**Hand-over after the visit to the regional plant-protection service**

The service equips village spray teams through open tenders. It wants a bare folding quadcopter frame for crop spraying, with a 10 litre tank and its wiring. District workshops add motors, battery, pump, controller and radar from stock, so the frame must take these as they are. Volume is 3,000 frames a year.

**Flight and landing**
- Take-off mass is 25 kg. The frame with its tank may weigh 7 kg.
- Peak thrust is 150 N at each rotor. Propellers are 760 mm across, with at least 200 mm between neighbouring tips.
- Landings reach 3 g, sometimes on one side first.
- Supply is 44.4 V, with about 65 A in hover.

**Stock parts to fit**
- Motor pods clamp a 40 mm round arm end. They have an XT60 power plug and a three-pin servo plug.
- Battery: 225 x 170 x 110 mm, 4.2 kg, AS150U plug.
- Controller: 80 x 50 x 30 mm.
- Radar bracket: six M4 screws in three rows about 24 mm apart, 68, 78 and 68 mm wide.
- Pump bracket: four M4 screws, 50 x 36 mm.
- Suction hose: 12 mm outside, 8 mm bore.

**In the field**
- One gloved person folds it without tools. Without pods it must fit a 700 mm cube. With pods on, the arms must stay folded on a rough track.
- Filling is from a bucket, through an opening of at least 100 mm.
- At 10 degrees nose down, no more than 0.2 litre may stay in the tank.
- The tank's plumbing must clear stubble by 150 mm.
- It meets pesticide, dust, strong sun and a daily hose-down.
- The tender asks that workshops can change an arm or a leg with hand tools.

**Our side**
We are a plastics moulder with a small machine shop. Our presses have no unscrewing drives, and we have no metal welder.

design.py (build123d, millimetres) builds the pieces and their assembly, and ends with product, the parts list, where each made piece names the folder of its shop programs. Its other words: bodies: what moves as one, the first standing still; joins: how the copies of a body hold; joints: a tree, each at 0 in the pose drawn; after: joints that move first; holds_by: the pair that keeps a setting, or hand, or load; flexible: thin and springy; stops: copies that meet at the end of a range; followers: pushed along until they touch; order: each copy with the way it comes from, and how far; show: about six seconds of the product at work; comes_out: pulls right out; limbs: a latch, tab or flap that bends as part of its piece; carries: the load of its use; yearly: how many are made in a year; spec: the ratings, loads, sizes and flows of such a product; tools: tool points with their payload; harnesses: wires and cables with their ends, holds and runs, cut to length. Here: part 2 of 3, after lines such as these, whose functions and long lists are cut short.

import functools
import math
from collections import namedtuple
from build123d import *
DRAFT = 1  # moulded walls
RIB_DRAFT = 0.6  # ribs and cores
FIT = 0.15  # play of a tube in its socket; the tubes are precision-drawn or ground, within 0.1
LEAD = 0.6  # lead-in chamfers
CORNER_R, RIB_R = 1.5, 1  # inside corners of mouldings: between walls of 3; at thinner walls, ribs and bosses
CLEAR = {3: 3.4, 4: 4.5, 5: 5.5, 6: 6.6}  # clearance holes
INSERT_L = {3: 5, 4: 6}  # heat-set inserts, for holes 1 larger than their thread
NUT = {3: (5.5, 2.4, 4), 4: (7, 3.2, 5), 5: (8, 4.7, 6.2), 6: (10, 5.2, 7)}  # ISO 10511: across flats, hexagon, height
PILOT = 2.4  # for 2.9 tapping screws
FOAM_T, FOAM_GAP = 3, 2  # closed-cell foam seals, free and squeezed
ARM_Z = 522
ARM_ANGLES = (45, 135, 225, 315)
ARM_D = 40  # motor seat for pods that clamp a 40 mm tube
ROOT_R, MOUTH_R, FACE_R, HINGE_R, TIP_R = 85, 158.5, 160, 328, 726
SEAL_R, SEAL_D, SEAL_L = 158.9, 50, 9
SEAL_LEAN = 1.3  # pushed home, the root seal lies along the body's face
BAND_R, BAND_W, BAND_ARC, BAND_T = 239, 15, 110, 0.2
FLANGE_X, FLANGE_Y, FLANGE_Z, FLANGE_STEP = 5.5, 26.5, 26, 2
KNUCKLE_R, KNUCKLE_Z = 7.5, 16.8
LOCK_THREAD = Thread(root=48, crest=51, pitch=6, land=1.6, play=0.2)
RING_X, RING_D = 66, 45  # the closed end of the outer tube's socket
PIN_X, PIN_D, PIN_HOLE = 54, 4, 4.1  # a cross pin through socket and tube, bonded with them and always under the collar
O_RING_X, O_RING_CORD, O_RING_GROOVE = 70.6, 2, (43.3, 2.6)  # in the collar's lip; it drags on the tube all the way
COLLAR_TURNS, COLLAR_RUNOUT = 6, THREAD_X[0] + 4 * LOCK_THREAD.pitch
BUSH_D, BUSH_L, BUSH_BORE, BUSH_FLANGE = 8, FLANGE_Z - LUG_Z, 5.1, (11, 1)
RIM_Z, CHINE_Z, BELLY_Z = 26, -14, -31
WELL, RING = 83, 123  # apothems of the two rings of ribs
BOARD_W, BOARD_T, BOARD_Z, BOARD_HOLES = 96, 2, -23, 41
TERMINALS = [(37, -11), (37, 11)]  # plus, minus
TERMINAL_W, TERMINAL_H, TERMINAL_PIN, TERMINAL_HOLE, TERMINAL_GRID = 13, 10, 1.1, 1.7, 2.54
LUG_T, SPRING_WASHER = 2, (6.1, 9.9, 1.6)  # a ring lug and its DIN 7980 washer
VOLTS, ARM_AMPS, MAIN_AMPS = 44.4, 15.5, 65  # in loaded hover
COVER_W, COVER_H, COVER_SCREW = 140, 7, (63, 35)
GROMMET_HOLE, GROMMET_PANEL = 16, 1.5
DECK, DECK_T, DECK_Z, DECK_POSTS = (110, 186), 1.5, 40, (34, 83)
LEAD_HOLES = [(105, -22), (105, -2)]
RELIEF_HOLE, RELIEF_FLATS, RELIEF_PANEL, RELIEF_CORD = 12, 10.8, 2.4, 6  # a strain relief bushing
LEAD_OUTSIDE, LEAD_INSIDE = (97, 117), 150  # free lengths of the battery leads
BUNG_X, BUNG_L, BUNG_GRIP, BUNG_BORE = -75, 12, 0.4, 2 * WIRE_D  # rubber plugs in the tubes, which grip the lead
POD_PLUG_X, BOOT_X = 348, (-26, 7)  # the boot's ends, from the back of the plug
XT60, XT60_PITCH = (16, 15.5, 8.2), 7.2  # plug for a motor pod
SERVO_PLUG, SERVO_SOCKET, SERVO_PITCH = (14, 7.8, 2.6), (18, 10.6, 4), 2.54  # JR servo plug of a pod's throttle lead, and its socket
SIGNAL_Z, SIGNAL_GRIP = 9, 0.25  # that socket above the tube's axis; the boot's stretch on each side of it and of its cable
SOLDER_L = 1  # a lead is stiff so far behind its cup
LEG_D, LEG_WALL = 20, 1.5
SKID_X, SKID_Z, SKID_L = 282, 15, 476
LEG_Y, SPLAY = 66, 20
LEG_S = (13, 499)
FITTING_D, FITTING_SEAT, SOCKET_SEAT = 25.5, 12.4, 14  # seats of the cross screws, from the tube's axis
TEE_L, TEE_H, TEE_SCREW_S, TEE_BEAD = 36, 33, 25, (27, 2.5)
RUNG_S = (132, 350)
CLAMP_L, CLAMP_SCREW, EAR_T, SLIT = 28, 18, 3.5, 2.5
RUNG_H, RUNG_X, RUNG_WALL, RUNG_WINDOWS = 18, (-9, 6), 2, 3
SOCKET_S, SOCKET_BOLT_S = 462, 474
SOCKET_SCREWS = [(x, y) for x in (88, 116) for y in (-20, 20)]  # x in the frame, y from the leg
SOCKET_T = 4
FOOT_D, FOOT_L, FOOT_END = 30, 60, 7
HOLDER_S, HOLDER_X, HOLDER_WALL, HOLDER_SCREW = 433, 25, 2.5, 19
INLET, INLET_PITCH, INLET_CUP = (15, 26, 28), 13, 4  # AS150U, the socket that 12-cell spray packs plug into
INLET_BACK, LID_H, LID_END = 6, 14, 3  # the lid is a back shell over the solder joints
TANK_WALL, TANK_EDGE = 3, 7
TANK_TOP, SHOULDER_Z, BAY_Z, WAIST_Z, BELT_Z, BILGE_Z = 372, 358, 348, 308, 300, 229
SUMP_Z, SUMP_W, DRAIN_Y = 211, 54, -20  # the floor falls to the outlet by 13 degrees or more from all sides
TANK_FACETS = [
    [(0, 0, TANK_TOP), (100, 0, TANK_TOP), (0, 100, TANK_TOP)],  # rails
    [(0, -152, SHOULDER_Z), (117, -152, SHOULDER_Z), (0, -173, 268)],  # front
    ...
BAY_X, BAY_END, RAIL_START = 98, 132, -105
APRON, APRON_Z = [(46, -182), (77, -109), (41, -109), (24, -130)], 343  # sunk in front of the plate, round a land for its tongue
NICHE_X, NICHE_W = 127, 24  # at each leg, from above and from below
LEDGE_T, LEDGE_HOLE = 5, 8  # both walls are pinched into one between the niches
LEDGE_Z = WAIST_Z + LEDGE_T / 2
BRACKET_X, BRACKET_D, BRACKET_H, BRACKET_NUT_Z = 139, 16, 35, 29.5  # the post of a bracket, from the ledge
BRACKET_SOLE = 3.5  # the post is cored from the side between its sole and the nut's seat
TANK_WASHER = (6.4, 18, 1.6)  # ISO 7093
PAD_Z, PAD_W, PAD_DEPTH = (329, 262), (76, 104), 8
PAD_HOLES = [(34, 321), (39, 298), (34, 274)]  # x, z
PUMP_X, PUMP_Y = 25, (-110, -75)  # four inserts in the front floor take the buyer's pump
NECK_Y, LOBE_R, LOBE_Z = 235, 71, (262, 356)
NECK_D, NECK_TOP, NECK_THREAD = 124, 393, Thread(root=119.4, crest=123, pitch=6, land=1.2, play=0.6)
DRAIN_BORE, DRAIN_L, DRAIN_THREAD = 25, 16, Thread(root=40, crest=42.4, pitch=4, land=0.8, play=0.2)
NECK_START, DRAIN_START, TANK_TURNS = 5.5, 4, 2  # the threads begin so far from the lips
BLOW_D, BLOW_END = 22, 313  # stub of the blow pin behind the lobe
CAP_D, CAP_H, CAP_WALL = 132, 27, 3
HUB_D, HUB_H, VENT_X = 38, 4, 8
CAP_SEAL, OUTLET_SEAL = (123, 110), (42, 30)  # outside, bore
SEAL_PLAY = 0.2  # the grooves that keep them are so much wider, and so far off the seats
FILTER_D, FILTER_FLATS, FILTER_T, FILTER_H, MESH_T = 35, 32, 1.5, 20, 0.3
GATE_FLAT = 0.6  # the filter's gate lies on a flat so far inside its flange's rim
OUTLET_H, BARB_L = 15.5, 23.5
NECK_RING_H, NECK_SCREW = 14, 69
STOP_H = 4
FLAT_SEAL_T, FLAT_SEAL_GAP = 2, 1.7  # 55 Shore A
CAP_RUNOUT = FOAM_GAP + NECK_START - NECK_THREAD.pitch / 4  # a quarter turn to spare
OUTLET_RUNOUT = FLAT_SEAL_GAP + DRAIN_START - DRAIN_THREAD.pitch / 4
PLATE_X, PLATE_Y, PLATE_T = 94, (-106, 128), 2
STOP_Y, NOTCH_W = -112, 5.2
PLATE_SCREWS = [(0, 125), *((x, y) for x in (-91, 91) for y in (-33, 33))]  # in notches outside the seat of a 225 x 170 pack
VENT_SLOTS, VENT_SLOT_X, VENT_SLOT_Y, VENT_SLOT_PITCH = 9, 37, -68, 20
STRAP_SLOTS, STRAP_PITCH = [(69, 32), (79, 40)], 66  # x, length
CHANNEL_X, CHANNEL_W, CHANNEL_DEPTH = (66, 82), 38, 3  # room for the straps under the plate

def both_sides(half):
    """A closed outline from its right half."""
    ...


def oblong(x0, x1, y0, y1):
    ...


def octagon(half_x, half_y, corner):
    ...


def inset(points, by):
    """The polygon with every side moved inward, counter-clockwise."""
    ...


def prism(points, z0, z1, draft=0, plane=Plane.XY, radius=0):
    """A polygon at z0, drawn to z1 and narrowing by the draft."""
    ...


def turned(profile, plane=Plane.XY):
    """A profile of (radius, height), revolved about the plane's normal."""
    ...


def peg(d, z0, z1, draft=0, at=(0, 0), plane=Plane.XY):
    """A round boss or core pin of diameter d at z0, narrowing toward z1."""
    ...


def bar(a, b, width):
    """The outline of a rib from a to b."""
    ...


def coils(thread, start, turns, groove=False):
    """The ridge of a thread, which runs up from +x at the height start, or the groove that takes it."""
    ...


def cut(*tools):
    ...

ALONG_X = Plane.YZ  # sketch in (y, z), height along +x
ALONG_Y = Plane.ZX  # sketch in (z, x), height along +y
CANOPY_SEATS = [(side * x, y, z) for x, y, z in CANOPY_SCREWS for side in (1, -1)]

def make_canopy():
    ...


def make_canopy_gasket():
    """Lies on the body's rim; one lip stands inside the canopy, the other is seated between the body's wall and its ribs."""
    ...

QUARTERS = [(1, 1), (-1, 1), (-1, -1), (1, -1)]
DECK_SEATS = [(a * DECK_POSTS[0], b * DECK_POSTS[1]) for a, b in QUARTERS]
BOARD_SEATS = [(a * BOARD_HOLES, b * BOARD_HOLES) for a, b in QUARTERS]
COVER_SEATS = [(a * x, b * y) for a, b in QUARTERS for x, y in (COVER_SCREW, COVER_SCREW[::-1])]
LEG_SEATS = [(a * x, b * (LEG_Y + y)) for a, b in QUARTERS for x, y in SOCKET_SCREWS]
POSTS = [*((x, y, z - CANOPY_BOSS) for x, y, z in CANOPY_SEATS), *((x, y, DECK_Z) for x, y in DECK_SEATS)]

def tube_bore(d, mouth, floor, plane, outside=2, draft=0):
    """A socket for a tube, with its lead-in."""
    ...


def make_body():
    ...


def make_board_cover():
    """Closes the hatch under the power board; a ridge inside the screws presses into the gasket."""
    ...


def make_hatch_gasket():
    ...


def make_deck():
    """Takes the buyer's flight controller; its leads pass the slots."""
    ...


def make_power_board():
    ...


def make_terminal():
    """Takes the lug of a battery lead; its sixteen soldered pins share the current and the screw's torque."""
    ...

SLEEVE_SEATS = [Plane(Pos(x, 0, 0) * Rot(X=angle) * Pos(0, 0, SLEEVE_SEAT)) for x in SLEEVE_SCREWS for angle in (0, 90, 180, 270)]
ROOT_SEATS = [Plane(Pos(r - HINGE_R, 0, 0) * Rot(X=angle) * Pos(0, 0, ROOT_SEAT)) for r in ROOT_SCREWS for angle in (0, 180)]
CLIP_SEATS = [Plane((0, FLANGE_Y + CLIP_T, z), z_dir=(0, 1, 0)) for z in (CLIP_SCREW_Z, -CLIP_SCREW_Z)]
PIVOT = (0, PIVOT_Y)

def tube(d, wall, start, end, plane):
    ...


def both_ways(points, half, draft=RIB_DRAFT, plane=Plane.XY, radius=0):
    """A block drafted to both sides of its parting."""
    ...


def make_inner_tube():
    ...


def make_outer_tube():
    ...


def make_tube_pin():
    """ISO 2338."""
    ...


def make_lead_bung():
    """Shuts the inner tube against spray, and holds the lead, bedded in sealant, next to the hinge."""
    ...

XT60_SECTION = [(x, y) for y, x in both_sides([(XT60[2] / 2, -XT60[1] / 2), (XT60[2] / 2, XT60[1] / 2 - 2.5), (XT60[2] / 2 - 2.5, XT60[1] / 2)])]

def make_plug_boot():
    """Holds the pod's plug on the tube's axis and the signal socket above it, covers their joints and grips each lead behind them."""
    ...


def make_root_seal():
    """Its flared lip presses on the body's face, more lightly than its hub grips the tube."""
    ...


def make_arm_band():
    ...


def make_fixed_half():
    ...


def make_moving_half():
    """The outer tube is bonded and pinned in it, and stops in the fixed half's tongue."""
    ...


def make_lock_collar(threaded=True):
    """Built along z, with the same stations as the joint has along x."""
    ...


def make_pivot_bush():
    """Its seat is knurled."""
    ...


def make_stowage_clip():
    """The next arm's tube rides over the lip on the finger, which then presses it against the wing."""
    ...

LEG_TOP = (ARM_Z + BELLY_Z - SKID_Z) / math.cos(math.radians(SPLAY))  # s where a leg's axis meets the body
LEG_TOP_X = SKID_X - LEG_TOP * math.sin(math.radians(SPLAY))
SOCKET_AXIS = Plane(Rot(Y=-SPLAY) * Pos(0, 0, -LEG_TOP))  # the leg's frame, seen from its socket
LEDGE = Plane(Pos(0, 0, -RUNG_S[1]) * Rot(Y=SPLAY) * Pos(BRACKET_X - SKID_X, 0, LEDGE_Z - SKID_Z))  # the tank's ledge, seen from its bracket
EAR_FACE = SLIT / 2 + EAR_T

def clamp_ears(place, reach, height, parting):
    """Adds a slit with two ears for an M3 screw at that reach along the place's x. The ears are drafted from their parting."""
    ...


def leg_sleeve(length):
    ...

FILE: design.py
def make_leg():
    with BuildPart() as leg:
        add(tube(LEG_D, LEG_WALL, *LEG_S, Plane.XY))
        cut(peg(4.2, -LEG_D, LEG_D, at=(SOCKET_BOLT_S, 0), plane=ALONG_Y))
        cut(*(peg(3, -LEG_D, LEG_D, at=(0, s), plane=ALONG_X) for s in (TEE_SCREW_S, *RUNG_S)))  # tapped M3 through both walls
    return leg.part


def make_skid():
    with BuildPart() as skid:
        add(tube(LEG_D, LEG_WALL, -SKID_L / 2, SKID_L / 2, ALONG_Y))
        cut(*(peg(CLEAR[3], -LEG_D, LEG_D, at=(y, 0), plane=ALONG_X) for y in (-LEG_Y, LEG_Y)))
    return skid.part


def make_skid_tee():
    with BuildPart() as tee:
        add(ALONG_Y.location * leg_sleeve(TEE_L))
        add(peg(FITTING_D - 0.6, 0, TEE_H))
        bead, width = TEE_BEAD
        add([peg(bead, TEE_H - width, TEE_H), *(peg(bead, side * (TEE_L / 2 - width), side * TEE_L / 2, plane=ALONG_Y) for side in (1, -1))])
        add([peg(8, way * FITTING_SEAT, 0, -3, plane=ALONG_X) for way in (1, -1)])
        cut(*(peg(7, way * FITTING_SEAT, way * LEG_D, -20, plane=ALONG_X) for way in (1, -1)))
        add(peg(7, -FITTING_D / 2, 0, -3, (0, TEE_SCREW_S), ALONG_X))
        cut(*(tube_bore(LEG_D, side * TEE_L / 2, 0, ALONG_Y, draft=RIB_DRAFT) for side in (1, -1)), tube_bore(LEG_D, TEE_H, LEG_S[0], Plane.XY))
        cut(peg(LEG_D - 2 * LEG_WALL, LEG_S[0] + 1, 0, DRAFT), *(peg(CLEAR[3], -LEG_D, LEG_D, at=(0, s), plane=ALONG_X) for s in (0, TEE_SCREW_S)))
    return tee.part


def make_foot():
    """A rubber cap; the skid ends at z = 0."""
    r, bore, mouth = FOOT_D / 2, LEG_D / 2 - 0.4, FOOT_END - FOOT_L
    with BuildPart() as foot:
        with BuildSketch(Plane.XZ) as section:
            Polygon((0, mouth), (r - 3, mouth), (r, -22), (r, FOOT_END), (0, FOOT_END), align=None)
            fillet(section.vertices().group_by(Axis.Y)[-1].sort_by(Axis.X)[-1], 8)
            with Locations((r, -7), (r, -19)):
                Circle(1.4, mode=Mode.SUBTRACT)
        revolve(axis=Axis.Z)
        with PolarLocations(0, 8):
            cut(peg(6, mouth, -24, at=(r + 2, 0)))
        cut(turned([(0, mouth), (bore + LEAD, mouth), (bore, mouth + 1), (bore, 0), (0, 0)]))
    return foot.part


def make_rung_clamp():
    """A screw through clamp and leg carries the load; the slit takes up the play."""
    with BuildPart() as clamp:
        add(leg_sleeve(CLAMP_L))
        clamp_ears(Rot(Z=90), CLAMP_SCREW, RUNG_H, "across")
        cut(both_ways(oblong(FITTING_SEAT, LEG_D, -5, 5), CLAMP_L, -RIB_DRAFT), peg(CLEAR[3], -LEG_D, LEG_D, plane=ALONG_X))
    return clamp.part


def make_rung():
    """Two walls with windows between them, and a tab behind each clamp's ears."""
    (back, front), half, end = RUNG_X, RUNG_H / 2, LEG_Y - CLAMP_SCREW - 5.7
    pitch = (2 * end - RUNG_WALL) / RUNG_WINDOWS
    window = oblong(back + RUNG_WALL, front - RUNG_WALL, (RUNG_WALL - pitch) / 2, (pitch - RUNG_WALL) / 2)
    with BuildPart() as rung:
        add(both_ways([(x, y) for y, x in both_sides([(end + 10.5, back), (end + 10.5, -EAR_FACE), (end, -EAR_FACE), (end, front)])], half))
        with GridLocations(0, pitch, 1, RUNG_WINDOWS):
            cut(both_ways(window, half + 1, -RIB_DRAFT, radius=1.5))
        cut(*(peg(CLEAR[3], back - 1, 0, at=(side * (LEG_Y - CLAMP_SCREW), 0), plane=ALONG_X) for side in (1, -1)))
    return rung.part


def make_leg_socket():
    """Its origin is where the leg's axis meets the body."""
    holes = [(x - LEG_TOP_X, y) for x, y in SOCKET_SCREWS]
    (x0, y0), (x1, y1) = holes[0], holes[-1]
    bolt = Plane(SOCKET_AXIS.location * Pos(0, 0, SOCKET_BOLT_S) * ALONG_Y.location)
    sleeve = split(peg(FITTING_D, SOCKET_S, LEG_TOP + 10, plane=SOCKET_AXIS), Plane.XY.offset(-1), Keep.BOTTOM)
    web = both_ways(oblong(SOCKET_S, LEG_TOP, -6, -3), y1 + 6, plane=ALONG_Y)
    gussets = [both_ways([(-1, x0 - 4), (-1, 0), (-34, 0)], 1.25, DRAFT, ALONG_Y),
               SOCKET_AXIS.location * (web & prism(both_sides([(FITTING_D / 2 - 2, SOCKET_BOLT_S + 8), (y1 + 5, LEG_TOP - 1)]), -8, 0, plane=ALONG_X))]
    flange = [(x0 - 6, 0), (x0 - 5.6, y0 - 6), (x1 + 5.6, y0 - 6), (x1 + 6, 0), (x1 + 5.6, y1 + 6), (x0 - 5.6, y1 + 6)]
    with BuildPart() as socket:
        add(prism(both_sides([(0, -SOCKET_T - 0.2), (2 * y1, 0.25 - SOCKET_T), (2 * y1, 0)]), -40, 40, plane=ALONG_X))
        add(sleeve)
        fillet(socket.edges(Select.NEW), CORNER_R)
        for gusset in gussets:
            add(gusset)
            fillet(socket.edges(Select.NEW), RIB_R)
        add(prism(flange, 1, -LEG_TOP, radius=5), mode=Mode.INTERSECT)
        add(sleeve)  # it leans out beyond the flange
        add([peg(9, way * SOCKET_SEAT, 0, -3, plane=bolt) for way in (1, -1)])
        cut(tube_bore(LEG_D, SOCKET_S, LEG_S[1], SOCKET_AXIS), peg(LEG_D - 4, LEG_S[1] - 1, LEG_TOP + 10, DRAFT, plane=SOCKET_AXIS))
        cut(peg(4.2, -LEG_D, LEG_D, plane=bolt), *(peg(CLEAR[4], 1, -SOCKET_T - 0.5, at=hole) for hole in holes))
    return socket.part


def make_tank_bracket():
    """The upper rung's clamp, with a post that stands on the tank's ledge. The bolt comes up through both, into a nut between two cheeks."""
    r, flats, side = BRACKET_D / 2, NUT[6][0] / 2 + 0.1, Plane(LEDGE.location * ALONG_Y.location)
    post = [(0, 0), (r, 0), (r, 2), (r - 1.5, 4), (r - 1.5, BRACKET_NUT_Z - 5), (r, BRACKET_NUT_Z - 2), (r, BRACKET_H), (0, BRACKET_H)]
    sole, neck = (LEDGE.from_local_coords((r - 3, 0, z)) for z in (1, BRACKET_NUT_Z - 1))
    web = [(sole.Z, sole.X), (sole.Z - 1, sole.X + 4), (0.5 - CLAMP_L / 2, -LEG_D / 2 - 1.2), (neck.Z + 5, -LEG_D / 2 - 1.2), (neck.Z, neck.X)]
    with BuildPart() as bracket:
        add([leg_sleeve(CLAMP_L), turned(post, LEDGE), both_ways(web, 2.2, DRAFT, ALONG_Y)])
        clamp_ears(Rot(Z=90), CLAMP_SCREW, RUNG_H, "root")
        cut(peg(CLEAR[6], -1, BRACKET_H, plane=LEDGE), both_ways(oblong(BRACKET_NUT_Z, BRACKET_H + 1, -flats, flats), r + 1, -RIB_DRAFT, side))
        cut(prism(oblong(BRACKET_SOLE, BRACKET_NUT_Z - BRACKET_SOLE, -CLEAR[6] / 2, CLEAR[6] / 2), 0, r + 1, -DRAFT, side))
        cut(both_ways(oblong(-CLAMP_L, CLAMP_L, FITTING_SEAT, LEG_D), 5, -RIB_DRAFT, ALONG_Y), peg(CLEAR[3], -FITTING_D / 2 - 1, LEG_D, plane=ALONG_X))
    return bracket.part


def make_mirrored_tank_bracket():
    with BuildPart() as bracket:
        add(make_tank_bracket())
        mirror(about=Plane.XZ, mode=Mode.REPLACE)
    return bracket.part


INLET_SECTION = oblong(-INLET[2] / 2, INLET[2] / 2, HOLDER_X - INLET[0] / 2, HOLDER_X + INLET[0] / 2)
INLET_POLES = [(z, HOLDER_X) for z in (INLET_PITCH / 2, -INLET_PITCH / 2)]  # plus, minus
HOLDER_SEATS = [(z, HOLDER_X) for z in (-HOLDER_SCREW, HOLDER_SCREW)]


def make_socket_holder():
    """Clamps to the front right leg; the battery socket goes in from behind, up to a lip."""
    back, front = INLET_BACK, INLET_BACK - INLET[1]
    with BuildPart() as holder:
        add(leg_sleeve(CLAMP_L))
        clamp_ears(Rot(Z=180), CLAMP_SCREW, RUNG_H, "slit")
        for end in (back, front - 2):
            add(prism(inset(INLET_SECTION, -HOLDER_WALL - 0.4), 0, end, DRAFT, ALONG_Y, 2))
            add([peg(6.5, 0, end, DRAFT, seat, ALONG_Y) for seat in HOLDER_SEATS])
        add([both_ways(oblong(z - 1.4, z + 1.4, LEG_D / 2 + 0.5, HOLDER_X - 8), back - 0.5, plane=ALONG_Y) for z in (-11, 0, 11)])
        cut(prism(inset(INLET_SECTION, -0.1), front, back + 1, -RIB_DRAFT, ALONG_Y), prism(inset(INLET_SECTION, 1.3), 0, front - 3, plane=ALONG_Y))
        cut(*(peg(PILOT + 0.1, back + 1, back - 9, RIB_DRAFT, seat, ALONG_Y) for seat in HOLDER_SEATS))
        cut(*(peg(3, front - 3, back - 11, RIB_DRAFT, seat, ALONG_Y) for seat in HOLDER_SEATS))
    return holder.part


def make_holder_lid():
    """Keeps the socket in its holder. Each sleeved solder joint has a chamber of its own, whose end wall grips the lead."""
    chamber = inset(oblong(-INLET_PITCH / 2, INLET_PITCH / 2, -INLET_PITCH / 2, INLET_PITCH / 2), 1)
    with BuildPart() as lid:
        add(prism(inset(INLET_SECTION, -HOLDER_WALL), 0, HOLDER_WALL, DRAFT, radius=2))
        add(prism(inset(INLET_SECTION, -0.5), 0, LID_H, DRAFT, radius=3))
        add([peg(7, 0, HOLDER_WALL, DRAFT, seat) for seat in HOLDER_SEATS])
        with Locations(*INLET_POLES):
            cut(prism(chamber, 0, LID_H - LID_END, DRAFT, radius=2), peg(RELIEF_CORD, 0, LID_H + 1))
        cut(*(peg(3.2, -1, 4, at=seat) for seat in HOLDER_SEATS))
    return lid.part


def make_battery_socket():
    """AS150U, with its mouth toward -y and its solder cups toward +y."""
    back, front = INLET_BACK, INLET_BACK - INLET[1]
    with BuildPart() as socket:
        add(prism(INLET_SECTION, front, back, plane=ALONG_Y, radius=1.5))
        add(prism(inset(INLET_SECTION, 1.5), front, front - 4, plane=ALONG_Y, radius=3))
        cut(prism(inset(INLET_SECTION, 2.7), front - 5, (front + back) / 2, plane=ALONG_Y, radius=2))
        add([peg(7, front - 1, back + INLET_CUP, at=pole, plane=ALONG_Y) for pole in INLET_POLES])
    return socket.part


def facet_plane(corners):
    """The plane of a tank facet, its normal pointing outward."""
    a, b, c = map(Vector, corners)
    normal = (b - a).cross(c - a).normalized()
    return Plane(a, z_dir=normal if normal.dot(a - Vector(0, 0, WAIST_Z)) > 0 else -normal)


def floor_plane(x, y):
    """A place on the tank's front floor."""
    floor = facet_plane(TANK_FACETS[15])
    z = floor.origin.Z - (y - floor.origin.Y) * floor.z_dir.Y / floor.z_dir.Z
    return Plane((x, y, z), x_dir=(1, 0, 0), z_dir=floor.z_dir)


def pad_plane(x, z):
    """A place on the floor of the radar pad, which lies parallel to the tank's front."""
    front = facet_plane(TANK_FACETS[1]).offset(-PAD_DEPTH)
    y = front.origin.Y - (z - front.origin.Z) * front.z_dir.Z / front.z_dir.Y
    return Plane((x, y, z), x_dir=(1, 0, 0), z_dir=front.z_dir)


PAD_SEATS = [pad_plane(side * x, z) for x, z in PAD_HOLES for side in (1, -1)]
LEDGE_SEATS = [Plane((side * BRACKET_X, side * y, LEDGE_Z - LEDGE_T), x_dir=(1, 0, 0), z_dir=(0, 0, -1)) for side in (1, -1) for y in (-LEG_Y, LEG_Y)]
PLATE_SEATS = [Plane((x, y, BAY_Z)) for x, y in [(0, STOP_Y), *PLATE_SCREWS]]
PUMP_SEATS = [floor_plane(side * PUMP_X, y) for y in PUMP_Y for side in (1, -1)]
INSERT_SEATS = PAD_SEATS + PLATE_SEATS + PUMP_SEATS


def insert_pocket(wall=0, reach=1):
    """A blind pocket for an M4 insert, or the cup of that wall round it."""
    with BuildPart() as pocket:
        add(peg(5 + 2 * wall, -INSERT_L[4] - 2.5 - wall, reach))
        fillet(pocket.edges().sort_by(Axis.Z)[0], 2 + wall)
    return pocket.part


@functools.cache
def tank_form(wall=0):
    """The tank as a closed solid; with a wall, the room inside it."""
    with BuildPart() as hull:
        Box(400, 500, 1000)
        for corners in TANK_FACETS:
            for side in (1, -1):
                split(bisect_by=facet_plane([(side * x, y, z) for x, y, z in corners]).offset(-TANK_EDGE), keep=Keep.BOTTOM)
        offset(amount=TANK_EDGE - wall)
    r = 2  # in the corners of the hollows
    pad = pad_plane(0, PAD_Z[0])
    hollows = [
        prism(octagon(BAY_X - r, 200, 18), BAY_Z + r, 400, -8, Plane((0, BAY_END - r - 200, 0))),  # battery bay
        prism(oblong(-200, 200, -250, RAIL_START - r), SHOULDER_Z + r, 400, -15),  # step in front of the rails
        prism(both_sides(APRON), APRON_Z + r, SHOULDER_Z, -15),  # apron
        prism(both_sides([(PAD_W[1] / 2 + 2, PAD_Z[1] - PAD_Z[0] - 25), (PAD_W[0] / 2 - r, -r)]), r, 30, -30, pad),  # radar pad
        prism(oblong(-9, 9, -r - 1, 30), r - 2, 30, -20, pad),  # cable groove
        *(prism(oblong(s * CHANNEL_X[0], s * CHANNEL_X[1], y - CHANNEL_W / 2, y + CHANNEL_W / 2), BAY_Z - CHANNEL_DEPTH + r, BAY_Z + 3, -50)
          for s in (1, -1) for y in (-STRAP_PITCH, 0, STRAP_PITCH))]  # strap channels
    niches = [prism(inset(oblong(a * NICHE_X, a * 200, b * LEG_Y - NICHE_W / 2, b * LEG_Y + NICHE_W / 2), r), WAIST_Z + up * (LEDGE_T / 2 + r), WAIST_Z + up * 90, -5)
              for a, b in QUARTERS for up in (1, -1)]
    with BuildPart() as tank:
        with BuildSketch(Plane.XZ.offset(-NECK_Y)) as lobe:  # the lobe under the filler
            Polygon(*inset(both_sides([(LOBE_R - 11, LOBE_Z[0]), (LOBE_R + 1, WAIST_Z), (LOBE_R - 1, LOBE_Z[1])]), wall), align=None)
            fillet(lobe.vertices(), TANK_EDGE - wall)
        extrude(amount=NECK_Y - BAY_END - 15)
        revolve(split(tank.faces().sort_by(Axis.Y)[-1], Plane.YZ, mode=Mode.PRIVATE), Axis((0, NECK_Y, 0), (0, 0, 1)), 180)
        add(hull.part)
        fillet(tank.edges(Select.NEW), 2 + wall)
        add(peg(NECK_D - 2 * wall, WAIST_Z, TANK_TOP + wall, at=(0, NECK_Y)))
        fillet(tank.edges(Select.NEW), 1.2 + wall)
        add(peg(BLOW_D - 2 * wall, NECK_Y, BLOW_END + wall, at=(WAIST_Z, 0), plane=ALONG_Y))
        fillet(tank.edges(Select.NEW), 2 + wall)
        for group, edge in ((hollows, TANK_WALL), (niches, r)):
            for hollow in group:
                cut(hollow.solid().offset_3d([], r + wall))
                if not wall:
                    fillet(tank.edges(Select.NEW), edge)
        cut(*(seat.location * insert_pocket(wall) for seat in INSERT_SEATS))
    return tank.part


def make_tank():
    with BuildPart() as tank:
        add(tank_form())
        cut(tank_form(TANK_WALL))
        cut(peg(DRAIN_BORE, SUMP_Z - 1, SUMP_Z + TANK_WALL + 1, at=(0, DRAIN_Y)), *(peg(LEDGE_HOLE, 1, -LEDGE_T - 1, plane=seat) for seat in LEDGE_SEATS))
    return tank.part


def make_filler_neck():
    """Spin-welded into the tank's mouth; z runs inward from its lip."""
    root, length, spigot = NECK_THREAD.root / 2, NECK_TOP - TANK_TOP, NECK_D / 2 - TANK_WALL - 0.3
    with BuildPart() as neck:
        add(turned([(root - 3.2, 0), (root, 0), (root, length - 1.6), (NECK_D / 2, length - 1.4), (NECK_D / 2, length), (spigot, length),
                    (spigot - 0.3, length + 4), (root - 3.5, length + 4)], Plane(Rot(Z=90))))
        add(coils(NECK_THREAD, NECK_START, TANK_TURNS))
    return neck.part


def make_outlet_spigot():
    """Spin-welded under the sump; z runs inward from its lip."""
    root, pilot = DRAIN_THREAD.root / 2, DRAIN_BORE / 2 - 0.2
    with BuildPart() as spigot:
        add(turned([(root - 3, 0), (root, 0), (root, DRAIN_L - 1.8), (root + 4, DRAIN_L - 1.6), (root + 4, DRAIN_L), (pilot, DRAIN_L), (pilot - 0.3, DRAIN_L + 2),
                    (pilot - 1.7, DRAIN_L + 2), (pilot - 1.6, DRAIN_L - 2), (root - 3.2, DRAIN_L - 2)], Plane(Rot(Z=90))))
        add(coils(DRAIN_THREAD, DRAIN_START, TANK_TURNS))
    return spigot.part


def make_tank_plug():
    """Spin-welded into the blow pin's stub."""
    r = BLOW_D / 2 - TANK_WALL - 0.3
    with BuildPart() as plug:
        add(turned([(0, 0), (r - 2, 0), (r - 1.8, -4), (r - 0.3, -4), (r, 0), (BLOW_D / 2, 0), (BLOW_D / 2 - 0.1, 2.5), (0, 2.5)]))
    return plug.part


def seal_groove(seal, thickness):
    return peg(seal[0] + SEAL_PLAY, SEAL_PLAY, thickness + SEAL_PLAY)


def make_filler_cap(threaded=True):
    """The seal lies against z = 0."""
    r, bore, hub, top = CAP_D / 2, NECK_THREAD.root / 2 + NECK_THREAD.play, HUB_D / 2, CAP_WALL + 2
    skirt, land = top - CAP_H, CAP_SEAL[1] / 2
    with BuildPart() as cap:
        add(turned([(0, HUB_H), (hub - 3, HUB_H), (hub - 2.5, 0.4), (land - 1, 0.4), (land, 0), (bore, 0), (bore + 0.2, skirt + 3), (NECK_D / 2 + 0.6, skirt + 2),
                    (NECK_D / 2 + 0.8, skirt), (r - 0.5, skirt), (r - 1, top - 2), (r - 2.5, top), (r - 5.5, top), (r - 7, CAP_WALL),
                    (hub + 0.5, CAP_WALL), (hub - 0.5, HUB_H + CAP_WALL), (0, HUB_H + CAP_WALL)]))
        if threaded:  # cut after moulding
            for groove in [*coils(NECK_THREAD, CAP_RUNOUT, 4, groove=True), seal_groove(CAP_SEAL, FOAM_T)]:
                cut(Rot(Y=180) * groove)
        with PolarLocations(0, 6):
            add(prism(bar((hub - 1, 0), (r - 5, 0), 3), CAP_WALL - 0.5, top - 0.5, 10))
        with PolarLocations(0, 12):
            cut(peg(40, skirt + 4, top + 1, -DRAFT, (r + 18.2, 0)))  # finger hollows
        cut(peg(3, 0, 10, at=(VENT_X, 0)), *(peg(2, 0, 10, at=(VENT_X, y)) for y in (-4.5, 4.5)))  # vent
    return cap.part


def make_vent_valve():
    """An umbrella valve; its stem passes the cap's hub from z = 0."""
    with BuildPart() as valve:
        add(turned([(0, -1.6), (3, -1.4), (7, -0.4), (7, 0), (1.5, 0), (1.5, CAP_WALL), (2.1, CAP_WALL), (1, CAP_WALL + 2), (0, CAP_WALL + 2)]))
    return valve.part


def make_cap_seal():
    return make_washer(*CAP_SEAL[::-1], FOAM_T)


def neck_ring_slots():
    with BuildPart() as slots:
        with BuildSketch(ALONG_X):
            SlotOverall(30, 4)
        extrude(amount=NECK_D, both=True)
    return slots.part

def make_neck_ring():
    """Clamps round the tank's mouth, under the cap."""
    bore, half = NECK_D / 2 + 0.05, NECK_RING_H / 2
    with BuildPart() as ring:
        add(turned([(bore, 0), (bore + 0.1, half), (bore + 2.2, half), (bore + 2.4, 0), (bore + 2.2, -half), (bore + 0.1, -half)]))
        clamp_ears(Rot(Z=90), NECK_SCREW, NECK_RING_H - 3, "across")
        cut(neck_ring_slots())
    return ring.part


def make_outlet_seal():
    return make_washer(*OUTLET_SEAL[::-1], FLAT_SEAL_T)


def filter_cone(wall=0):
    """The room inside the filter's cage; with a wall, that inside the mesh."""
    r = DRAIN_BORE / 2 - 2.2 - wall
    return turned([(0, 0), (r, 0), (r - 2.9, FILTER_H - FILTER_T - wall), (0, FILTER_H - FILTER_T - wall)])


def make_outlet_filter():
    """A cage, moulded over its mesh; its flange is keyed into the outlet cover, under the seal."""
    flange, r, height = FILTER_D / 2, DRAIN_BORE / 2 - 0.7, FILTER_H
    with BuildPart() as cage:
        add(turned([(0, 0), (flange, 0), (flange, FILTER_T), (r, FILTER_T), (r - 3, height), (0, height)]))
        Box(FILTER_D - 2 * GATE_FLAT, FILTER_FLATS, 3 * height, mode=Mode.INTERSECT)
        cut(filter_cone())
        with PolarLocations(0, 6, start_angle=30):
            cut(prism(bar((r - 6, 0), (r + 2, 0), 4.5), FILTER_T + 1.5, height + 1, -RIB_DRAFT))
    return cage.part


def make_filter_mesh():
    with BuildPart() as mesh:
        add(filter_cone())
        cut(filter_cone(MESH_T))
    return mesh.part


def make_outlet_cover(threaded=True):
    """Screws onto the outlet and carries the barb for a 12 x 8 hose; the seal lies on z = 0."""
    bore, recess, height, sole = DRAIN_THREAD.root / 2 + DRAIN_THREAD.play, FILTER_D / 2 + FIT, OUTLET_H, -FILTER_T - 2.5
    with BuildPart() as cover:
        add(turned([(3.2, -0.5), (recess + 0.2, -0.5), (recess + 0.3, 0), (bore, 0), (bore + 0.15, height - LEAD), (bore + 0.7, height), (bore + 3.6, height),
                    (bore + 3.3, -1.5), (bore + 0.3, sole), (5.2, sole), (4.5, 8 - BARB_L), (4.7, 7.5 - BARB_L), (4, -BARB_L), (2.9, -BARB_L)]))
        with BuildSketch():
            Circle(recess)
            Rectangle(2 * FILTER_D, FILTER_FLATS + 2 * FIT, mode=Mode.INTERSECT)
        extrude(amount=-FILTER_T, mode=Mode.SUBTRACT)
        if threaded:  # cut after moulding
            for groove in [*coils(DRAIN_THREAD, OUTLET_RUNOUT, 4, groove=True), seal_groove(OUTLET_SEAL, FLAT_SEAL_T)]:
                cut(groove)
        with PolarLocations(0, 8):
            add(peg(3.6, height, -1, DRAFT, (bore + 3.4, 0)))
    return cover.part


def make_battery_plate():
    front, rear = PLATE_Y
    with BuildPart() as plate:
        with BuildSketch() as plan:
            Polygon(*both_sides([(20, front - 17), (34, front), (PLATE_X, front), (PLATE_X, rear - 22), (PLATE_X - 22, rear)]), align=None)
            fillet(plan.vertices(), 4)
            for side in (1, -1):
                with Locations(*((side * VENT_SLOT_X, VENT_SLOT_Y + k * VENT_SLOT_PITCH) for k in range(VENT_SLOTS))):
                    SlotOverall(50, 6, rotation=side * 45, mode=Mode.SUBTRACT)
                for x, length in STRAP_SLOTS:
                    with Locations(*((side * x, k * STRAP_PITCH) for k in (-1, 0, 1))):
                        SlotOverall(length, 3, rotation=90, mode=Mode.SUBTRACT)
            with Locations((0, STOP_Y)):
                Circle(CLEAR[4] / 2, mode=Mode.SUBTRACT)
            for x, y in PLATE_SCREWS:  # open notches let the tank shrink and swell
                with Locations((math.copysign(PLATE_X, x), y) if x else (0, rear)):
                    SlotCenterToCenter(8, NOTCH_W, rotation=0 if x else 90, mode=Mode.SUBTRACT)
        extrude(amount=PLATE_T)
    return plate.part


def make_battery_stop():
    """Keeps the battery from sliding forward; a lip over the plate's edge keeps it square."""
    edge = PLATE_Y[0] - 17 - STOP_Y - 0.2
    with BuildPart() as stop:
        add(prism(both_sides([(12, edge - 2), (20, -2), (20, 6)]), 0, STOP_H + 2, 2, radius=2))
        add(prism(oblong(-10, 10, edge - 2, edge), 0, -PLATE_T + 0.2, DRAFT))
        cut(peg(9, STOP_H, 10, -3), peg(CLEAR[4], -1, 10))
        cut(*(prism([(s * 7, edge + 1), (s * 10.5, edge + 1), (s * 17, -1.5), (s * 17, 3), (s * 7, 3)], 2.5, 10, -3) for s in (1, -1)))
    return stop.part


def make_button_screw(d, length):
    """ISO 7380."""
    head, height, key = {3: (5.7, 1.65, 2), 4: (7.6, 2.2, 2.5), 5: (9.5, 2.75, 3), 6: (10.5, 3.3, 4)}[d]
    with BuildPart() as screw:
        with BuildSketch(Plane.XZ):
            with BuildLine():
                Polyline((0.62 * key, height), (0, height), (0, -length), (0.38 * d, -length), (d / 2, 0.12 * d - length), (d / 2, 0), (head / 2, 0), (head / 2, 0.15 * height))
                RadiusArc((head / 2, 0.15 * height), (0.62 * key, height), -0.6 * head)
            make_face()
        revolve(axis=Axis.Z)
        with BuildSketch(Plane.XY.offset(height)):
            RegularPolygon(key / 2, 6, major_radius=False)
        extrude(amount=-0.6 * height, mode=Mode.SUBTRACT)
    return screw.part


def make_tapping_screw(length):
    """2.9, pan head."""
    with BuildPart() as screw:
        add(turned([(0, -length), (0.3, -length), (1.45, 2.3 - length), (1.45, 0), (2.75, 0), (2.75, 1.4), (1.8, 2.4), (0, 2.4)]))
        with BuildSketch(Plane.XY.offset(2.4)):
            Rectangle(3, 0.7)
            Rectangle(0.7, 3)
        extrude(amount=-1.3, mode=Mode.SUBTRACT)
    return screw.part


def make_locknut(d):
    """ISO 10511 for M3 and M4, ISO 7040 for M5 and M6."""
    flats, hexagon, height = NUT[d]
    with BuildPart() as nut:
        with BuildSketch():
            RegularPolygon(flats / 2, 6, major_radius=False)
        extrude(amount=hexagon)
        add(peg(0.94 * flats, hexagon, height, 15))
        cut(peg(d, -1, height + 1))
    return nut.part


def make_insert(d):
    return tube(d + 1, 0.5, -INSERT_L[d], 0, Plane.XY)


def make_washer(bore, outside, thickness):
    return tube(outside, (outside - bore) / 2, 0, thickness, Plane.XY)


def make_o_ring(bore, cord):
    with BuildPart() as ring:
        Torus((bore + cord) / 2, cord / 2)
    return ring.part


def make_pod_plug():
    """XT60, female; its wires are soldered at x = 0."""
    length = XT60[0]
    with BuildPart() as plug:
        add(prism(XT60_SECTION, 0, length, plane=ALONG_X))
        cut(*(peg(3.5, length, length / 2, at=(side * XT60_PITCH / 2, 0), plane=ALONG_X) for side in (1, -1)))
    return plug.part


def make_signal_socket():
    """Takes a JR servo plug: two cut corners key it, and a hook catches behind it. Its wires leave at x = 0."""
    (length, width, height), floor = SERVO_SOCKET, 8
    y, z, catch = SERVO_PLUG[1] / 2 + 0.1, SERVO_PLUG[2] / 2 + 0.1, floor + SERVO_PLUG[0] + 0.2
    with BuildPart() as socket:
        add(prism(oblong(-width / 2, width / 2, -height / 2, height / 2), 0, length, plane=ALONG_X))
        add(prism([(z, length), (height / 2, length), (height / 2, catch + 1.5), (z, catch + 1.5), (z - 0.5, catch), (z, catch)], -1.5, 1.5, plane=ALONG_Y))
        cut(prism(both_sides([(y - 0.6, -z), (y, 0.6 - z), (y, z)]), floor, length, plane=ALONG_X))
        with BuildSketch(ALONG_X.offset(floor)), GridLocations(SERVO_PITCH, 0, 3, 1):
            Rectangle(0.64, 0.64)
        extrude(amount=6)
    return socket.part


def make_blind_grommet():
    with BuildPart() as grommet:
        with Locations((0, 0, 1), (0, 0, -GROMMET_PANEL - 1)):
            Cylinder(21 / 2, 2)
        fillet(grommet.edges(), 0.8)
        add(peg(GROMMET_HOLE, 0, -GROMMET_PANEL))
        cut(peg(12, 1.2, -GROMMET_PANEL - 2))
    return grommet.part


def make_strain_relief():
    """Two hinged halves that close round a lead and snap into the panel."""
    r, barb, tail = RELIEF_HOLE / 2, -RELIEF_PANEL - 0.1, -9.6
    with BuildPart() as bushing:
        add(turned([(0, tail), (r - 0.9, tail), (r + 0.5, barb), (r - 0.1, barb), (r - 0.1, 0), (0, 0)]))
        Box(30, RELIEF_FLATS - 0.2, 30, mode=Mode.INTERSECT)
        Box(30, 0.3, 30, mode=Mode.SUBTRACT)
        with BuildSketch():
            Circle(7.5)
            Rectangle(16, 13.2, mode=Mode.INTERSECT)
        extrude(amount=6.4)
        cut(peg(RELIEF_CORD, tail, 7))
    return bushing.part


def make_spring_washer():
    with BuildPart() as washer:
        add(make_washer(*SPRING_WASHER))
        with Locations(Location((SPRING_WASHER[1] / 2, 0, SPRING_WASHER[2] / 2), (30, 0, 0))):
            Box(5, 0.3, 6, mode=Mode.SUBTRACT)
    return washer.part


def ranks(places, *offsets):
    return [place * offset for place in places for offset in offsets]


UP, DOWN, OUT, IN, AFT, FORE = Rot(), Rot(X=180), Rot(Y=90), Rot(Y=-90), Rot(X=-90), Rot(X=90)  # z turned to +z, -z, +x, -x, +y, -y
HUB = Pos(0, 0, ARM_Z)
ARMS = [HUB * Rot(Z=angle) * Pos(HINGE_R, 0, 0) for angle in ARM_ANGLES]
PIVOTS = ranks(ARMS, Pos(*PIVOT))
POD_PLUGS = ranks(ARMS, Pos(POD_PLUG_X, 0))
SIGNAL_SOCKETS = ranks(POD_PLUGS, Pos(0, 0, SIGNAL_Z))
SIDES = [Rot(Z=angle) * Pos(SKID_X, 0, SKID_Z) * Rot(Y=-SPLAY) for angle in (0, 180)]
LEGS = ranks(SIDES, Pos(0, -LEG_Y), Pos(0, LEG_Y))
RUNGS = ranks(SIDES, *(Pos(0, 0, s) for s in RUNG_S))
RUNG_ENDS = ranks(RUNGS, Pos(0, CLAMP_SCREW - LEG_Y), Pos(0, LEG_Y - CLAMP_SCREW))
BRACKETS = ranks(LEGS, Pos(0, 0, RUNG_S[1]))
HOLDER = LEGS[0] * Pos(0, 0, HOLDER_S)
HOLDER_LID = HOLDER * ALONG_Y.offset(INLET_BACK).location
BOARD = HUB * Pos(0, 0, BOARD_Z - BOARD_T)
COVER = HUB * Pos(0, 0, BELLY_Z)
NECK_LIP = Pos(0, NECK_Y, NECK_TOP) * Rot(Z=90) * DOWN
DRAIN_LIP = Pos(0, DRAIN_Y, SUMP_Z - DRAIN_L) * Rot(Z=90)
CAP = Pos(0, NECK_Y, NECK_TOP + FOAM_GAP)
NECK_RING = Pos(0, NECK_Y, (LOBE_Z[1] + TANK_TOP) / 2)
OUTLET = Pos(0, DRAIN_Y, SUMP_Z - DRAIN_L - FLAT_SEAL_GAP)
EARS = [HOLDER * Pos(-CLAMP_SCREW, 0), NECK_RING * Rot(Z=90) * Pos(NECK_SCREW, 0)]

# Small parts; each comes in along its own z
AT = {
    "Post insert": [HUB * Pos(*post) for post in POSTS],
    "Canopy screw": [HUB * Pos(*seat) for seat in CANOPY_SEATS],
    "Deck screw": [HUB * Pos(*seat, DECK_Z + DECK_T) for seat in DECK_SEATS],
    "Leg insert": [COVER * Pos(*seat) * DOWN for seat in LEG_SEATS],
    "Socket screw": [COVER * Pos(*seat, -SOCKET_T) * DOWN for seat in LEG_SEATS],
    "Terminal": [BOARD * Pos(*seat, BOARD_T) for seat in TERMINALS],
    "Terminal washer": [BOARD * Pos(*seat, BOARD_T + TERMINAL_H + LUG_T) for seat in TERMINALS],
    "Terminal screw": [BOARD * Pos(*seat, BOARD_T + TERMINAL_H + LUG_T + SPRING_WASHER[2]) for seat in TERMINALS],
    "Board screw": [BOARD * Pos(*seat) * DOWN for seat in BOARD_SEATS],
    "Cover screw": [COVER * Pos(*seat, -2) * DOWN for seat in COVER_SEATS],
    "Strain relief": [COVER * Pos(*hole) * DOWN for hole in LEAD_HOLES],
    "Root screw": ranks(ARMS, *(seat.location for seat in ROOT_SEATS)),
    "Sleeve screw": ranks(ARMS, *(seat.location for seat in SLEEVE_SEATS)),
    "Clip screw": ranks(ARMS, *(seat.location for seat in CLIP_SEATS)),
    "Pivot bush": ranks(PIVOTS, *(way * Pos(0, 0, z - BUSH_FLANGE[1]) for z in (FLANGE_Z, KNUCKLE_Z) for way in (UP, DOWN))),
    "Pivot bolt": ranks(PIVOTS, DOWN * Pos(0, 0, FLANGE_Z)),
    "Pivot nut": ranks(PIVOTS, Pos(0, 0, FLANGE_Z)),  # nipped until the lugs bear on the thrust washers and the arm drags
    "Tube pin": ranks(ARMS, Pos(PIN_X, 0, -RING_D / 2)),
    "Leg bolt": ranks(SIDES, *(Pos(0, 0, SOCKET_BOLT_S) * way * Pos(0, 0, LEG_Y + SOCKET_SEAT) for way in (FORE, AFT))),
    "Leg nut": ranks(SIDES, *(Pos(0, 0, SOCKET_BOLT_S) * way * Pos(0, 0, SOCKET_SEAT - LEG_Y) for way in (AFT, FORE))),
    "Skid screw": ranks(LEGS, OUT * Pos(0, 0, FITTING_SEAT)),
    "Skid nut": ranks(LEGS, IN * Pos(0, 0, FITTING_SEAT)),
    "Tee screw": ranks(LEGS, Pos(-FITTING_D / 2, 0, TEE_SCREW_S) * IN),
    "Foot": ranks(SIDES, *(way * Pos(0, 0, SKID_L / 2) for way in (FORE, AFT))),
    "Clamp screw": ranks(EARS, FORE * Pos(0, 0, EAR_FACE)),
    "Clamp nut": ranks(EARS, AFT * Pos(0, 0, EAR_FACE)),
    "Cross screw": ranks(RUNGS, *(Pos(FITTING_SEAT, y) * OUT for y in (-LEG_Y, LEG_Y))),
    "Rung screw": ranks(RUNG_ENDS, OUT * Pos(0, 0, EAR_FACE)),
    "Rung nut": ranks(RUNG_ENDS, IN * Pos(0, 0, -RUNG_X[0])),
    "Lid screw": [HOLDER_LID * Pos(*seat, HOLDER_WALL) for seat in HOLDER_SEATS],
    "Tank nut": ranks(BRACKETS, LEDGE.offset(BRACKET_NUT_Z).location * Rot(Z=30)),
    "Tank washer": [seat.location for seat in LEDGE_SEATS],
    "Tank bolt": [seat.offset(TANK_WASHER[2]).location for seat in LEDGE_SEATS],
    "Tank insert": [seat.location for seat in INSERT_SEATS],
    "Stop screw": [Pos(0, STOP_Y, BAY_Z + PLATE_T + STOP_H)],
    "Plate screw": [Pos(*seat, BAY_Z + PLATE_T) for seat in PLATE_SCREWS],
}

if __name__ == "__main__":
    inner_tube, outer_tube, root_seal, arm_band = make_inner_tube(), make_outer_tube(), make_root_seal(), make_arm_band()
    fixed_half, moving_half, collar, bush, clip = make_fixed_half(), make_moving_half(), make_lock_collar(), make_pivot_bush(), make_stowage_clip()
    leg, skid, tee, foot, rung, rung_clamp = make_leg(), make_skid(), make_skid_tee(), make_foot(), make_rung(), make_rung_clamp()
    leg_socket, bracket, mirrored_bracket = make_leg_socket(), make_tank_bracket(), make_mirrored_tank_bracket()
    terminal, pod_plug, boot, bung, tube_pin = make_terminal(), make_pod_plug(), make_plug_boot(), make_lead_bung(), make_tube_pin()
    screw, nut, insert, washer = map(functools.cache, (make_button_screw, make_locknut, make_insert, make_washer))
    tapping, long_tapping = make_tapping_screw(9.5), make_tapping_screw(13)
    o_ring, relief, spring_washer, signal_socket = make_o_ring(ARM_D, O_RING_CORD), make_strain_relief(), make_spring_washer(), make_signal_socket()
    assembly = Compound(children=[
        HUB * make_body(),  # Body-1
        HUB * make_canopy(),  # Canopy-1
        HUB * make_canopy_gasket(),  # Canopy gasket-1
        HUB * Pos(0, 0, DECK_Z) * make_deck(),  # Deck-1
        BOARD * make_power_board(),  # Power board-1
        COVER * Pos(0, 0, -FOAM_T) * make_hatch_gasket(),  # Hatch gasket-1
        COVER * make_board_cover(),  # Board cover-1
        COVER * Pos(0, 0, -COVER_H) * DOWN * make_blind_grommet(),  # Cover grommet-1
        *[place * terminal for place in AT["Terminal"]],  # Terminal
        *[place * spring_washer for place in AT["Terminal washer"]],  # Terminal washer
        *[place * screw(6, 12) for place in AT["Terminal screw"]],  # Terminal screw
        *[place * relief for place in AT["Strain relief"]],  # Strain relief
        *[place * insert(3) for place in AT["Post insert"]],  # Post insert
        *[place * insert(4) for place in AT["Leg insert"]],  # Leg insert
        *[place * screw(3, 8) for place in AT["Canopy screw"]],  # Canopy screw
        *[place * screw(3, 8) for place in AT["Deck screw"]],  # Deck screw
        *[place * tapping for place in AT["Board screw"]],  # Board screw
        *[place * tapping for place in AT["Cover screw"]],  # Cover screw
        *[arm * inner_tube for arm in ARMS],  # Inner tube
        *[arm * Pos(SEAL_R - HINGE_R, 0) * Rot(Y=SEAL_LEAN) * OUT * root_seal for arm in ARMS],  # Root seal
        *[arm * Pos(BAND_R - HINGE_R, 0) * arm_band for arm in ARMS],  # Arm band
        *[arm * fixed_half for arm in ARMS],  # Fixed hinge half
        *[arm * moving_half for arm in ARMS],  # Moving hinge half
        *[arm * outer_tube for arm in ARMS],  # Outer tube
        *[place * tube_pin for place in AT["Tube pin"]],  # Tube pin
        *[place * pod_plug for place in POD_PLUGS],  # Pod plug
        *[place * signal_socket for place in SIGNAL_SOCKETS],  # Signal socket
        *[place * ALONG_X.location * boot for place in POD_PLUGS],  # Plug boot
        *[arm * ALONG_X.offset(BUNG_X).location * bung for arm in ARMS],  # Lead bung
        *[arm * ALONG_X.location * collar for arm in ARMS],  # Lock collar
        *[arm * Pos(O_RING_X, 0) * OUT * o_ring for arm in ARMS],  # Collar O-ring
        *[arm * clip for arm in ARMS],  # Stowage clip
        *[place * bush for place in AT["Pivot bush"]],  # Pivot bush
        *[place * Pos(0, 0, KNUCKLE_Z) * washer(5.3, 10, 1) for place in ranks(PIVOTS, UP, DOWN)],  # Thrust washer
        *[place * screw(5, 60) for place in AT["Pivot bolt"]],  # Pivot bolt
        *[place * nut(5) for place in AT["Pivot nut"]],  # Pivot nut
        *[place * screw(3, 8) for place in AT["Root screw"]],  # Root screw
        *[place * screw(3, 6) for place in AT["Sleeve screw"]],  # Sleeve screw
        *[place * long_tapping for place in AT["Clip screw"]],  # Clip screw
        *[place * SOCKET_AXIS.location.inverse() * leg_socket for place in LEGS],  # Leg socket
        *[place * leg for place in LEGS],  # Leg
        *[place * tee for place in LEGS],  # Skid tee
        *[place * skid for place in SIDES],  # Skid
        *[place * foot for place in AT["Foot"]],  # Foot
        *[place * rung for place in RUNGS],  # Rung
        *[place * Pos(0, -LEG_Y) * rung_clamp for place in ranks(RUNGS[::2], UP, DOWN)],  # Rung clamp
        *[place * screw(4, 10) for place in AT["Socket screw"]],  # Socket screw
        *[place * screw(4, 35) for place in AT["Leg bolt"]],  # Leg bolt
        *[place * nut(4) for place in AT["Leg nut"]],  # Leg nut
        *[place * screw(3, 30) for place in AT["Skid screw"]],  # Skid screw
        *[place * nut(3) for place in AT["Skid nut"]],  # Skid nut
        *[place * screw(3, 25) for place in AT["Tee screw"]],  # Tee screw
        *[place * screw(3, 14) for place in AT["Clamp screw"]],  # Clamp screw
        *[place * nut(3) for place in AT["Clamp nut"]],  # Clamp nut
        *[place * screw(3, 25) for place in AT["Cross screw"]],  # Cross screw
        *[place * screw(3, 20) for place in AT["Rung screw"]],  # Rung screw
        *[place * nut(3) for place in AT["Rung nut"]],  # Rung nut
        HOLDER * make_socket_holder(),  # Socket holder-1
        HOLDER * make_battery_socket(),  # Battery socket-1
        HOLDER_LID * make_holder_lid(),  # Holder lid-1
        *[place * tapping for place in AT["Lid screw"]],  # Lid screw
        Location() * make_tank(),  # Tank-1
        NECK_LIP * make_filler_neck(),  # Filler neck-1
        DRAIN_LIP * make_outlet_spigot(),  # Outlet spigot-1
        Pos(0, BLOW_END, WAIST_Z) * AFT * make_tank_plug(),  # Tank plug-1
        *[place * bracket for place in BRACKETS[::2]],  # Tank bracket
        *[place * mirrored_bracket for place in BRACKETS[1::2]],  # Mirrored tank bracket
        *[place * nut(6) for place in AT["Tank nut"]],  # Tank nut
        *[place * washer(*TANK_WASHER) for place in AT["Tank washer"]],  # Tank washer
        *[place * screw(6, 45) for place in AT["Tank bolt"]],  # Tank bolt
        *[place * insert(4) for place in AT["Tank insert"]],  # Tank insert
        Pos(0, 0, BAY_Z) * make_battery_plate(),  # Battery plate-1
        Pos(0, STOP_Y, BAY_Z + PLATE_T) * make_battery_stop(),  # Battery stop-1
        AT["Stop screw"][0] * screw(4, 12),  # Stop screw-1
        *[place * screw(4, 8) for place in AT["Plate screw"]],  # Plate screw
        CAP * make_filler_cap(),  # Filler cap-1
        CAP * Pos(0, 0, -FOAM_T) * make_cap_seal(),  # Cap seal-1
        CAP * Pos(VENT_X, 0, HUB_H) * make_vent_valve(),  # Vent valve-1
        NECK_RING * make_neck_ring(),  # Neck ring-1
        OUTLET * make_outlet_cover(),  # Outlet cover-1
        OUTLET * Pos(0, 0, -FILTER_T) * make_outlet_filter(),  # Outlet filter-1
        OUTLET * Pos(0, 0, -FILTER_T) * make_filter_mesh(),  # Filter mesh-1
        OUTLET * make_outlet_seal(),  # Outlet seal-1
    ])


def point(place, x=0, y=0, z=0):
    return [round(v, 3) for v in (place * Pos(x, y, z)).position]


def way(place, x=0, y=0, z=0):
    return [round(v, 6) for v in (place * Pos(x, y, z)).position - place.position]


def put(copy, direction, travel):
    return {"put": [copy], "from": direction, "travel": travel}


def screw_on(copy, place, thread, turns, travel):
    """It comes along the place's z, and is screwed home over the last turns."""
    return {"put": [copy], "path": [way(place, z=turns * thread.pitch), way(place, z=travel)], "lead": thread.pitch, "at": point(place)}


def fit(name, travel, share=0, of=1):
    """Steps that put in the small parts of that name, or one share of them."""
    each = len(AT[name]) // of
    return [put(f"{name}-{k + 1}", way(AT[name][k], z=1), travel) for k in range(share * each, (share + 1) * each)]


def arm_steps(k):
    n, arm = k + 1, ARMS[k]
    out, inward = way(arm, x=1), way(arm, x=-1)
    return [
        {"group": f"pod plug {n}", "steps": [{"put": [f"Pod plug-{n}"]}, put(f"Plug boot-{n}", inward, 20), put(f"Signal socket-{n}", out, 20)]},
        {"group": f"collar {n}", "steps": [{"put": [f"Lock collar-{n}"]}, put(f"Collar O-ring-{n}", out, 10)]},
        {"group": f"outer arm {n}", "steps": [
            {"put": [f"Moving hinge half-{n}"]}, *fit("Pivot bush", 12, 2 * k + 1, 8), put(f"Outer tube-{n}", out, 70), *fit("Tube pin", 50, k, 4), put(f"@pod plug {n}", out, 90)]},
        {"group": f"arm {n}", "steps": [
            {"put": [f"Inner tube-{n}"]}, put(f"Lead bung-{n}", out, 80), put(f"Fixed hinge half-{n}", out, 70), *fit("Sleeve screw", 10, k, 4), *fit("Pivot bush", 12, 2 * k, 8),
            put(f"@outer arm {n}", out, 60), *(put(f"Thrust washer-{2 * k + j}", way(arm, y=-1), 20) for j in (1, 2)),
            *fit("Pivot bolt", 65, k, 4), *fit("Pivot nut", 10, k, 4), screw_on(f"@collar {n}", arm * OUT, LOCK_THREAD, 4, 370),
            put(f"Stowage clip-{n}", way(arm, y=1), 20), *fit("Clip screw", 15, k, 4), put(f"Arm band-{n}", [0, 0, 1], 20), put(f"Root seal-{n}", inward, 95)]},
        put(f"@arm {n}", out, 90), *fit("Root screw", 15, k, 4)]


def gear_steps(k):
    side, legs = SIDES[k], (2 * k + 1, 2 * k + 2)
    up, inward = way(side, z=1), way(side, x=-1)
    holder = [put("Socket holder-1", up, 100), *fit("Clamp screw", 18, 0, 2), *fit("Clamp nut", 10, 0, 2)]
    return [
        {"group": f"gear {k + 1}", "steps": [
            {"put": [f"Skid-{k + 1}"]}, *(put(f"Skid tee-{n}", way(side, y=end), 200) for n, end in zip(legs, (-1, 1))),
            *fit("Skid screw", 35, k, 2), *fit("Skid nut", 10, k, 2), *fit("Foot", 60, k, 2), *(put(f"Leg-{n}", up, 30) for n in legs),
            *fit("Tee screw", 30, k, 2), *(put(f"Rung clamp-{n}", up, 400) for n in legs), put(f"Tank bracket-{k + 1}", up, 200), put(f"Mirrored tank bracket-{k + 1}", up, 200),
            *fit("Cross screw", 30, k, 2), *(put(f"Rung-{n}", inward, 30) for n in legs), *fit("Rung screw", 25, k, 2), *fit("Rung nut", 10, k, 2),
            *(holder if k == 0 else [])]},
        put(f"@gear {k + 1}", way(side, z=-1), 50), *fit("Leg bolt", 40, k, 2), *fit("Leg nut", 15, k, 2)]


def made(folder, material, finish, **more):
    return {"folder": folder, "material": material, "finish": finish, **more}


NYLON, BLACK, NATURAL = "PA6-GF30", "#262627 plastic", "#ececec plastic"
ALLOY, ANODISED = "aluminium 6061-T6", "#2b2b2c anodised"
ABOVE, BELOW = [0, 0, 1], [0, 0, -1]
FOUR = (1, 2, 3, 4)
UNLOCKED = 360 * COLLAR_TURNS
LIQUID_CENTRE = [0, 31, 292]  # of 10 litres, between the four tank bolts
STANDARD = {  # screws that go into inserts or tapped tubes carry a locking patch
    "ISO7380 M3x6": ["Sleeve screw"], "ISO7380 M3x8": ["Root screw", "Deck screw"], "ISO7380 M3x14": ["Clamp screw"], "ISO7380 M3x20": ["Rung screw"],
    "ISO7380 M3x25": ["Cross screw", "Tee screw"], "ISO7380 M3x30": ["Skid screw"], "ISO7380 M4x10": ["Socket screw"], "ISO7380 M4x12": ["Stop screw"],
    "ISO7380 M4x35": ["Leg bolt"], "ISO7380 M5x60": ["Pivot bolt"], "ISO7380 M6x12": ["Terminal screw"], "ISO7380 M6x45": ["Tank bolt"],
    "ISO10511 M3": ["Skid nut", "Clamp nut", "Rung nut"], "ISO10511 M4": ["Leg nut"], "ISO7040 M5": ["Pivot nut"], "ISO7040 M6": ["Tank nut"],
    "TAPPING 2.9x9.5": ["Board screw", "Cover screw", "Lid screw"], "TAPPING 2.9x13": ["Clip screw"]}


# Supply rails: VBAT 44.4 V from a 12-cell pack, 65 A in hover, shared by four arm leads; PUMP and AUX are VBAT behind 5 A fuses.
# One arm takes up to 60 A for seconds in a manoeuvre. All four together are bounded by the 150 A peak of the pack's plug, which gives 1.75 times
# the hover thrust; the buyer sets that limit in the controller. The flight rail has no fuse, which would drop the aircraft; the cells' protection is in the pack.
# Signals: a screened cable runs from the deck to each arm's tip, with the controller's throttle pulse, its 5 V for a pod's isolated input, and their return.
def battery_lead(k, net, colour):
    """From a cup of the battery socket, up through the belly and over the well's wall, to its post on the power board."""
    pole = HOLDER_LID * Pos(*INLET_POLES[k])
    grip = LID_H - LID_END / 2
    post = AT["Terminal"][k] * Pos(0, 0, TERMINAL_H)
    return {
        "name": f"Battery lead {net}", "after": "Battery socket-1",  # soldered and sleeved on the bench
        "ends": {"socket": {"on": "Battery socket-1", "by": "solder", "at": point(pole, z=INLET_CUP), "out": way(pole, z=1)},
                 "post": {"on": f"Terminal-{k + 1}", "by": "ring M6", "at": point(post), "out": way(post, x=1), "row": ABOVE, "after": "Strain relief-2"}},
        "holds": {"lid": {"by": "Holder lid-1", "at": point(pole, z=grip), "along": way(pole, z=1), "after": "Holder lid-1"},
                  "belly": {"by": f"Strain relief-{k + 1}", "at": point(AT["Strain relief"][k], z=-1.6), "along": ABOVE, "after": f"Strain relief-{k + 1}"}},
        "runs": [{"via": ["socket", grip - INLET_CUP - SOLDER_L, "lid"], "cover": "shrink"},
                 ["lid", LEAD_OUTSIDE[k], "belly", LEAD_INSIDE, point(HUB, WELL + 6, (LEAD_HOLES[k][1] + TERMINALS[k][1]) / 2, RIM_Z + 14), "post"]],
        "wires": [[net, "socket.1", "post.1", f"AWG8 silicone {colour}", MAIN_AMPS]]}
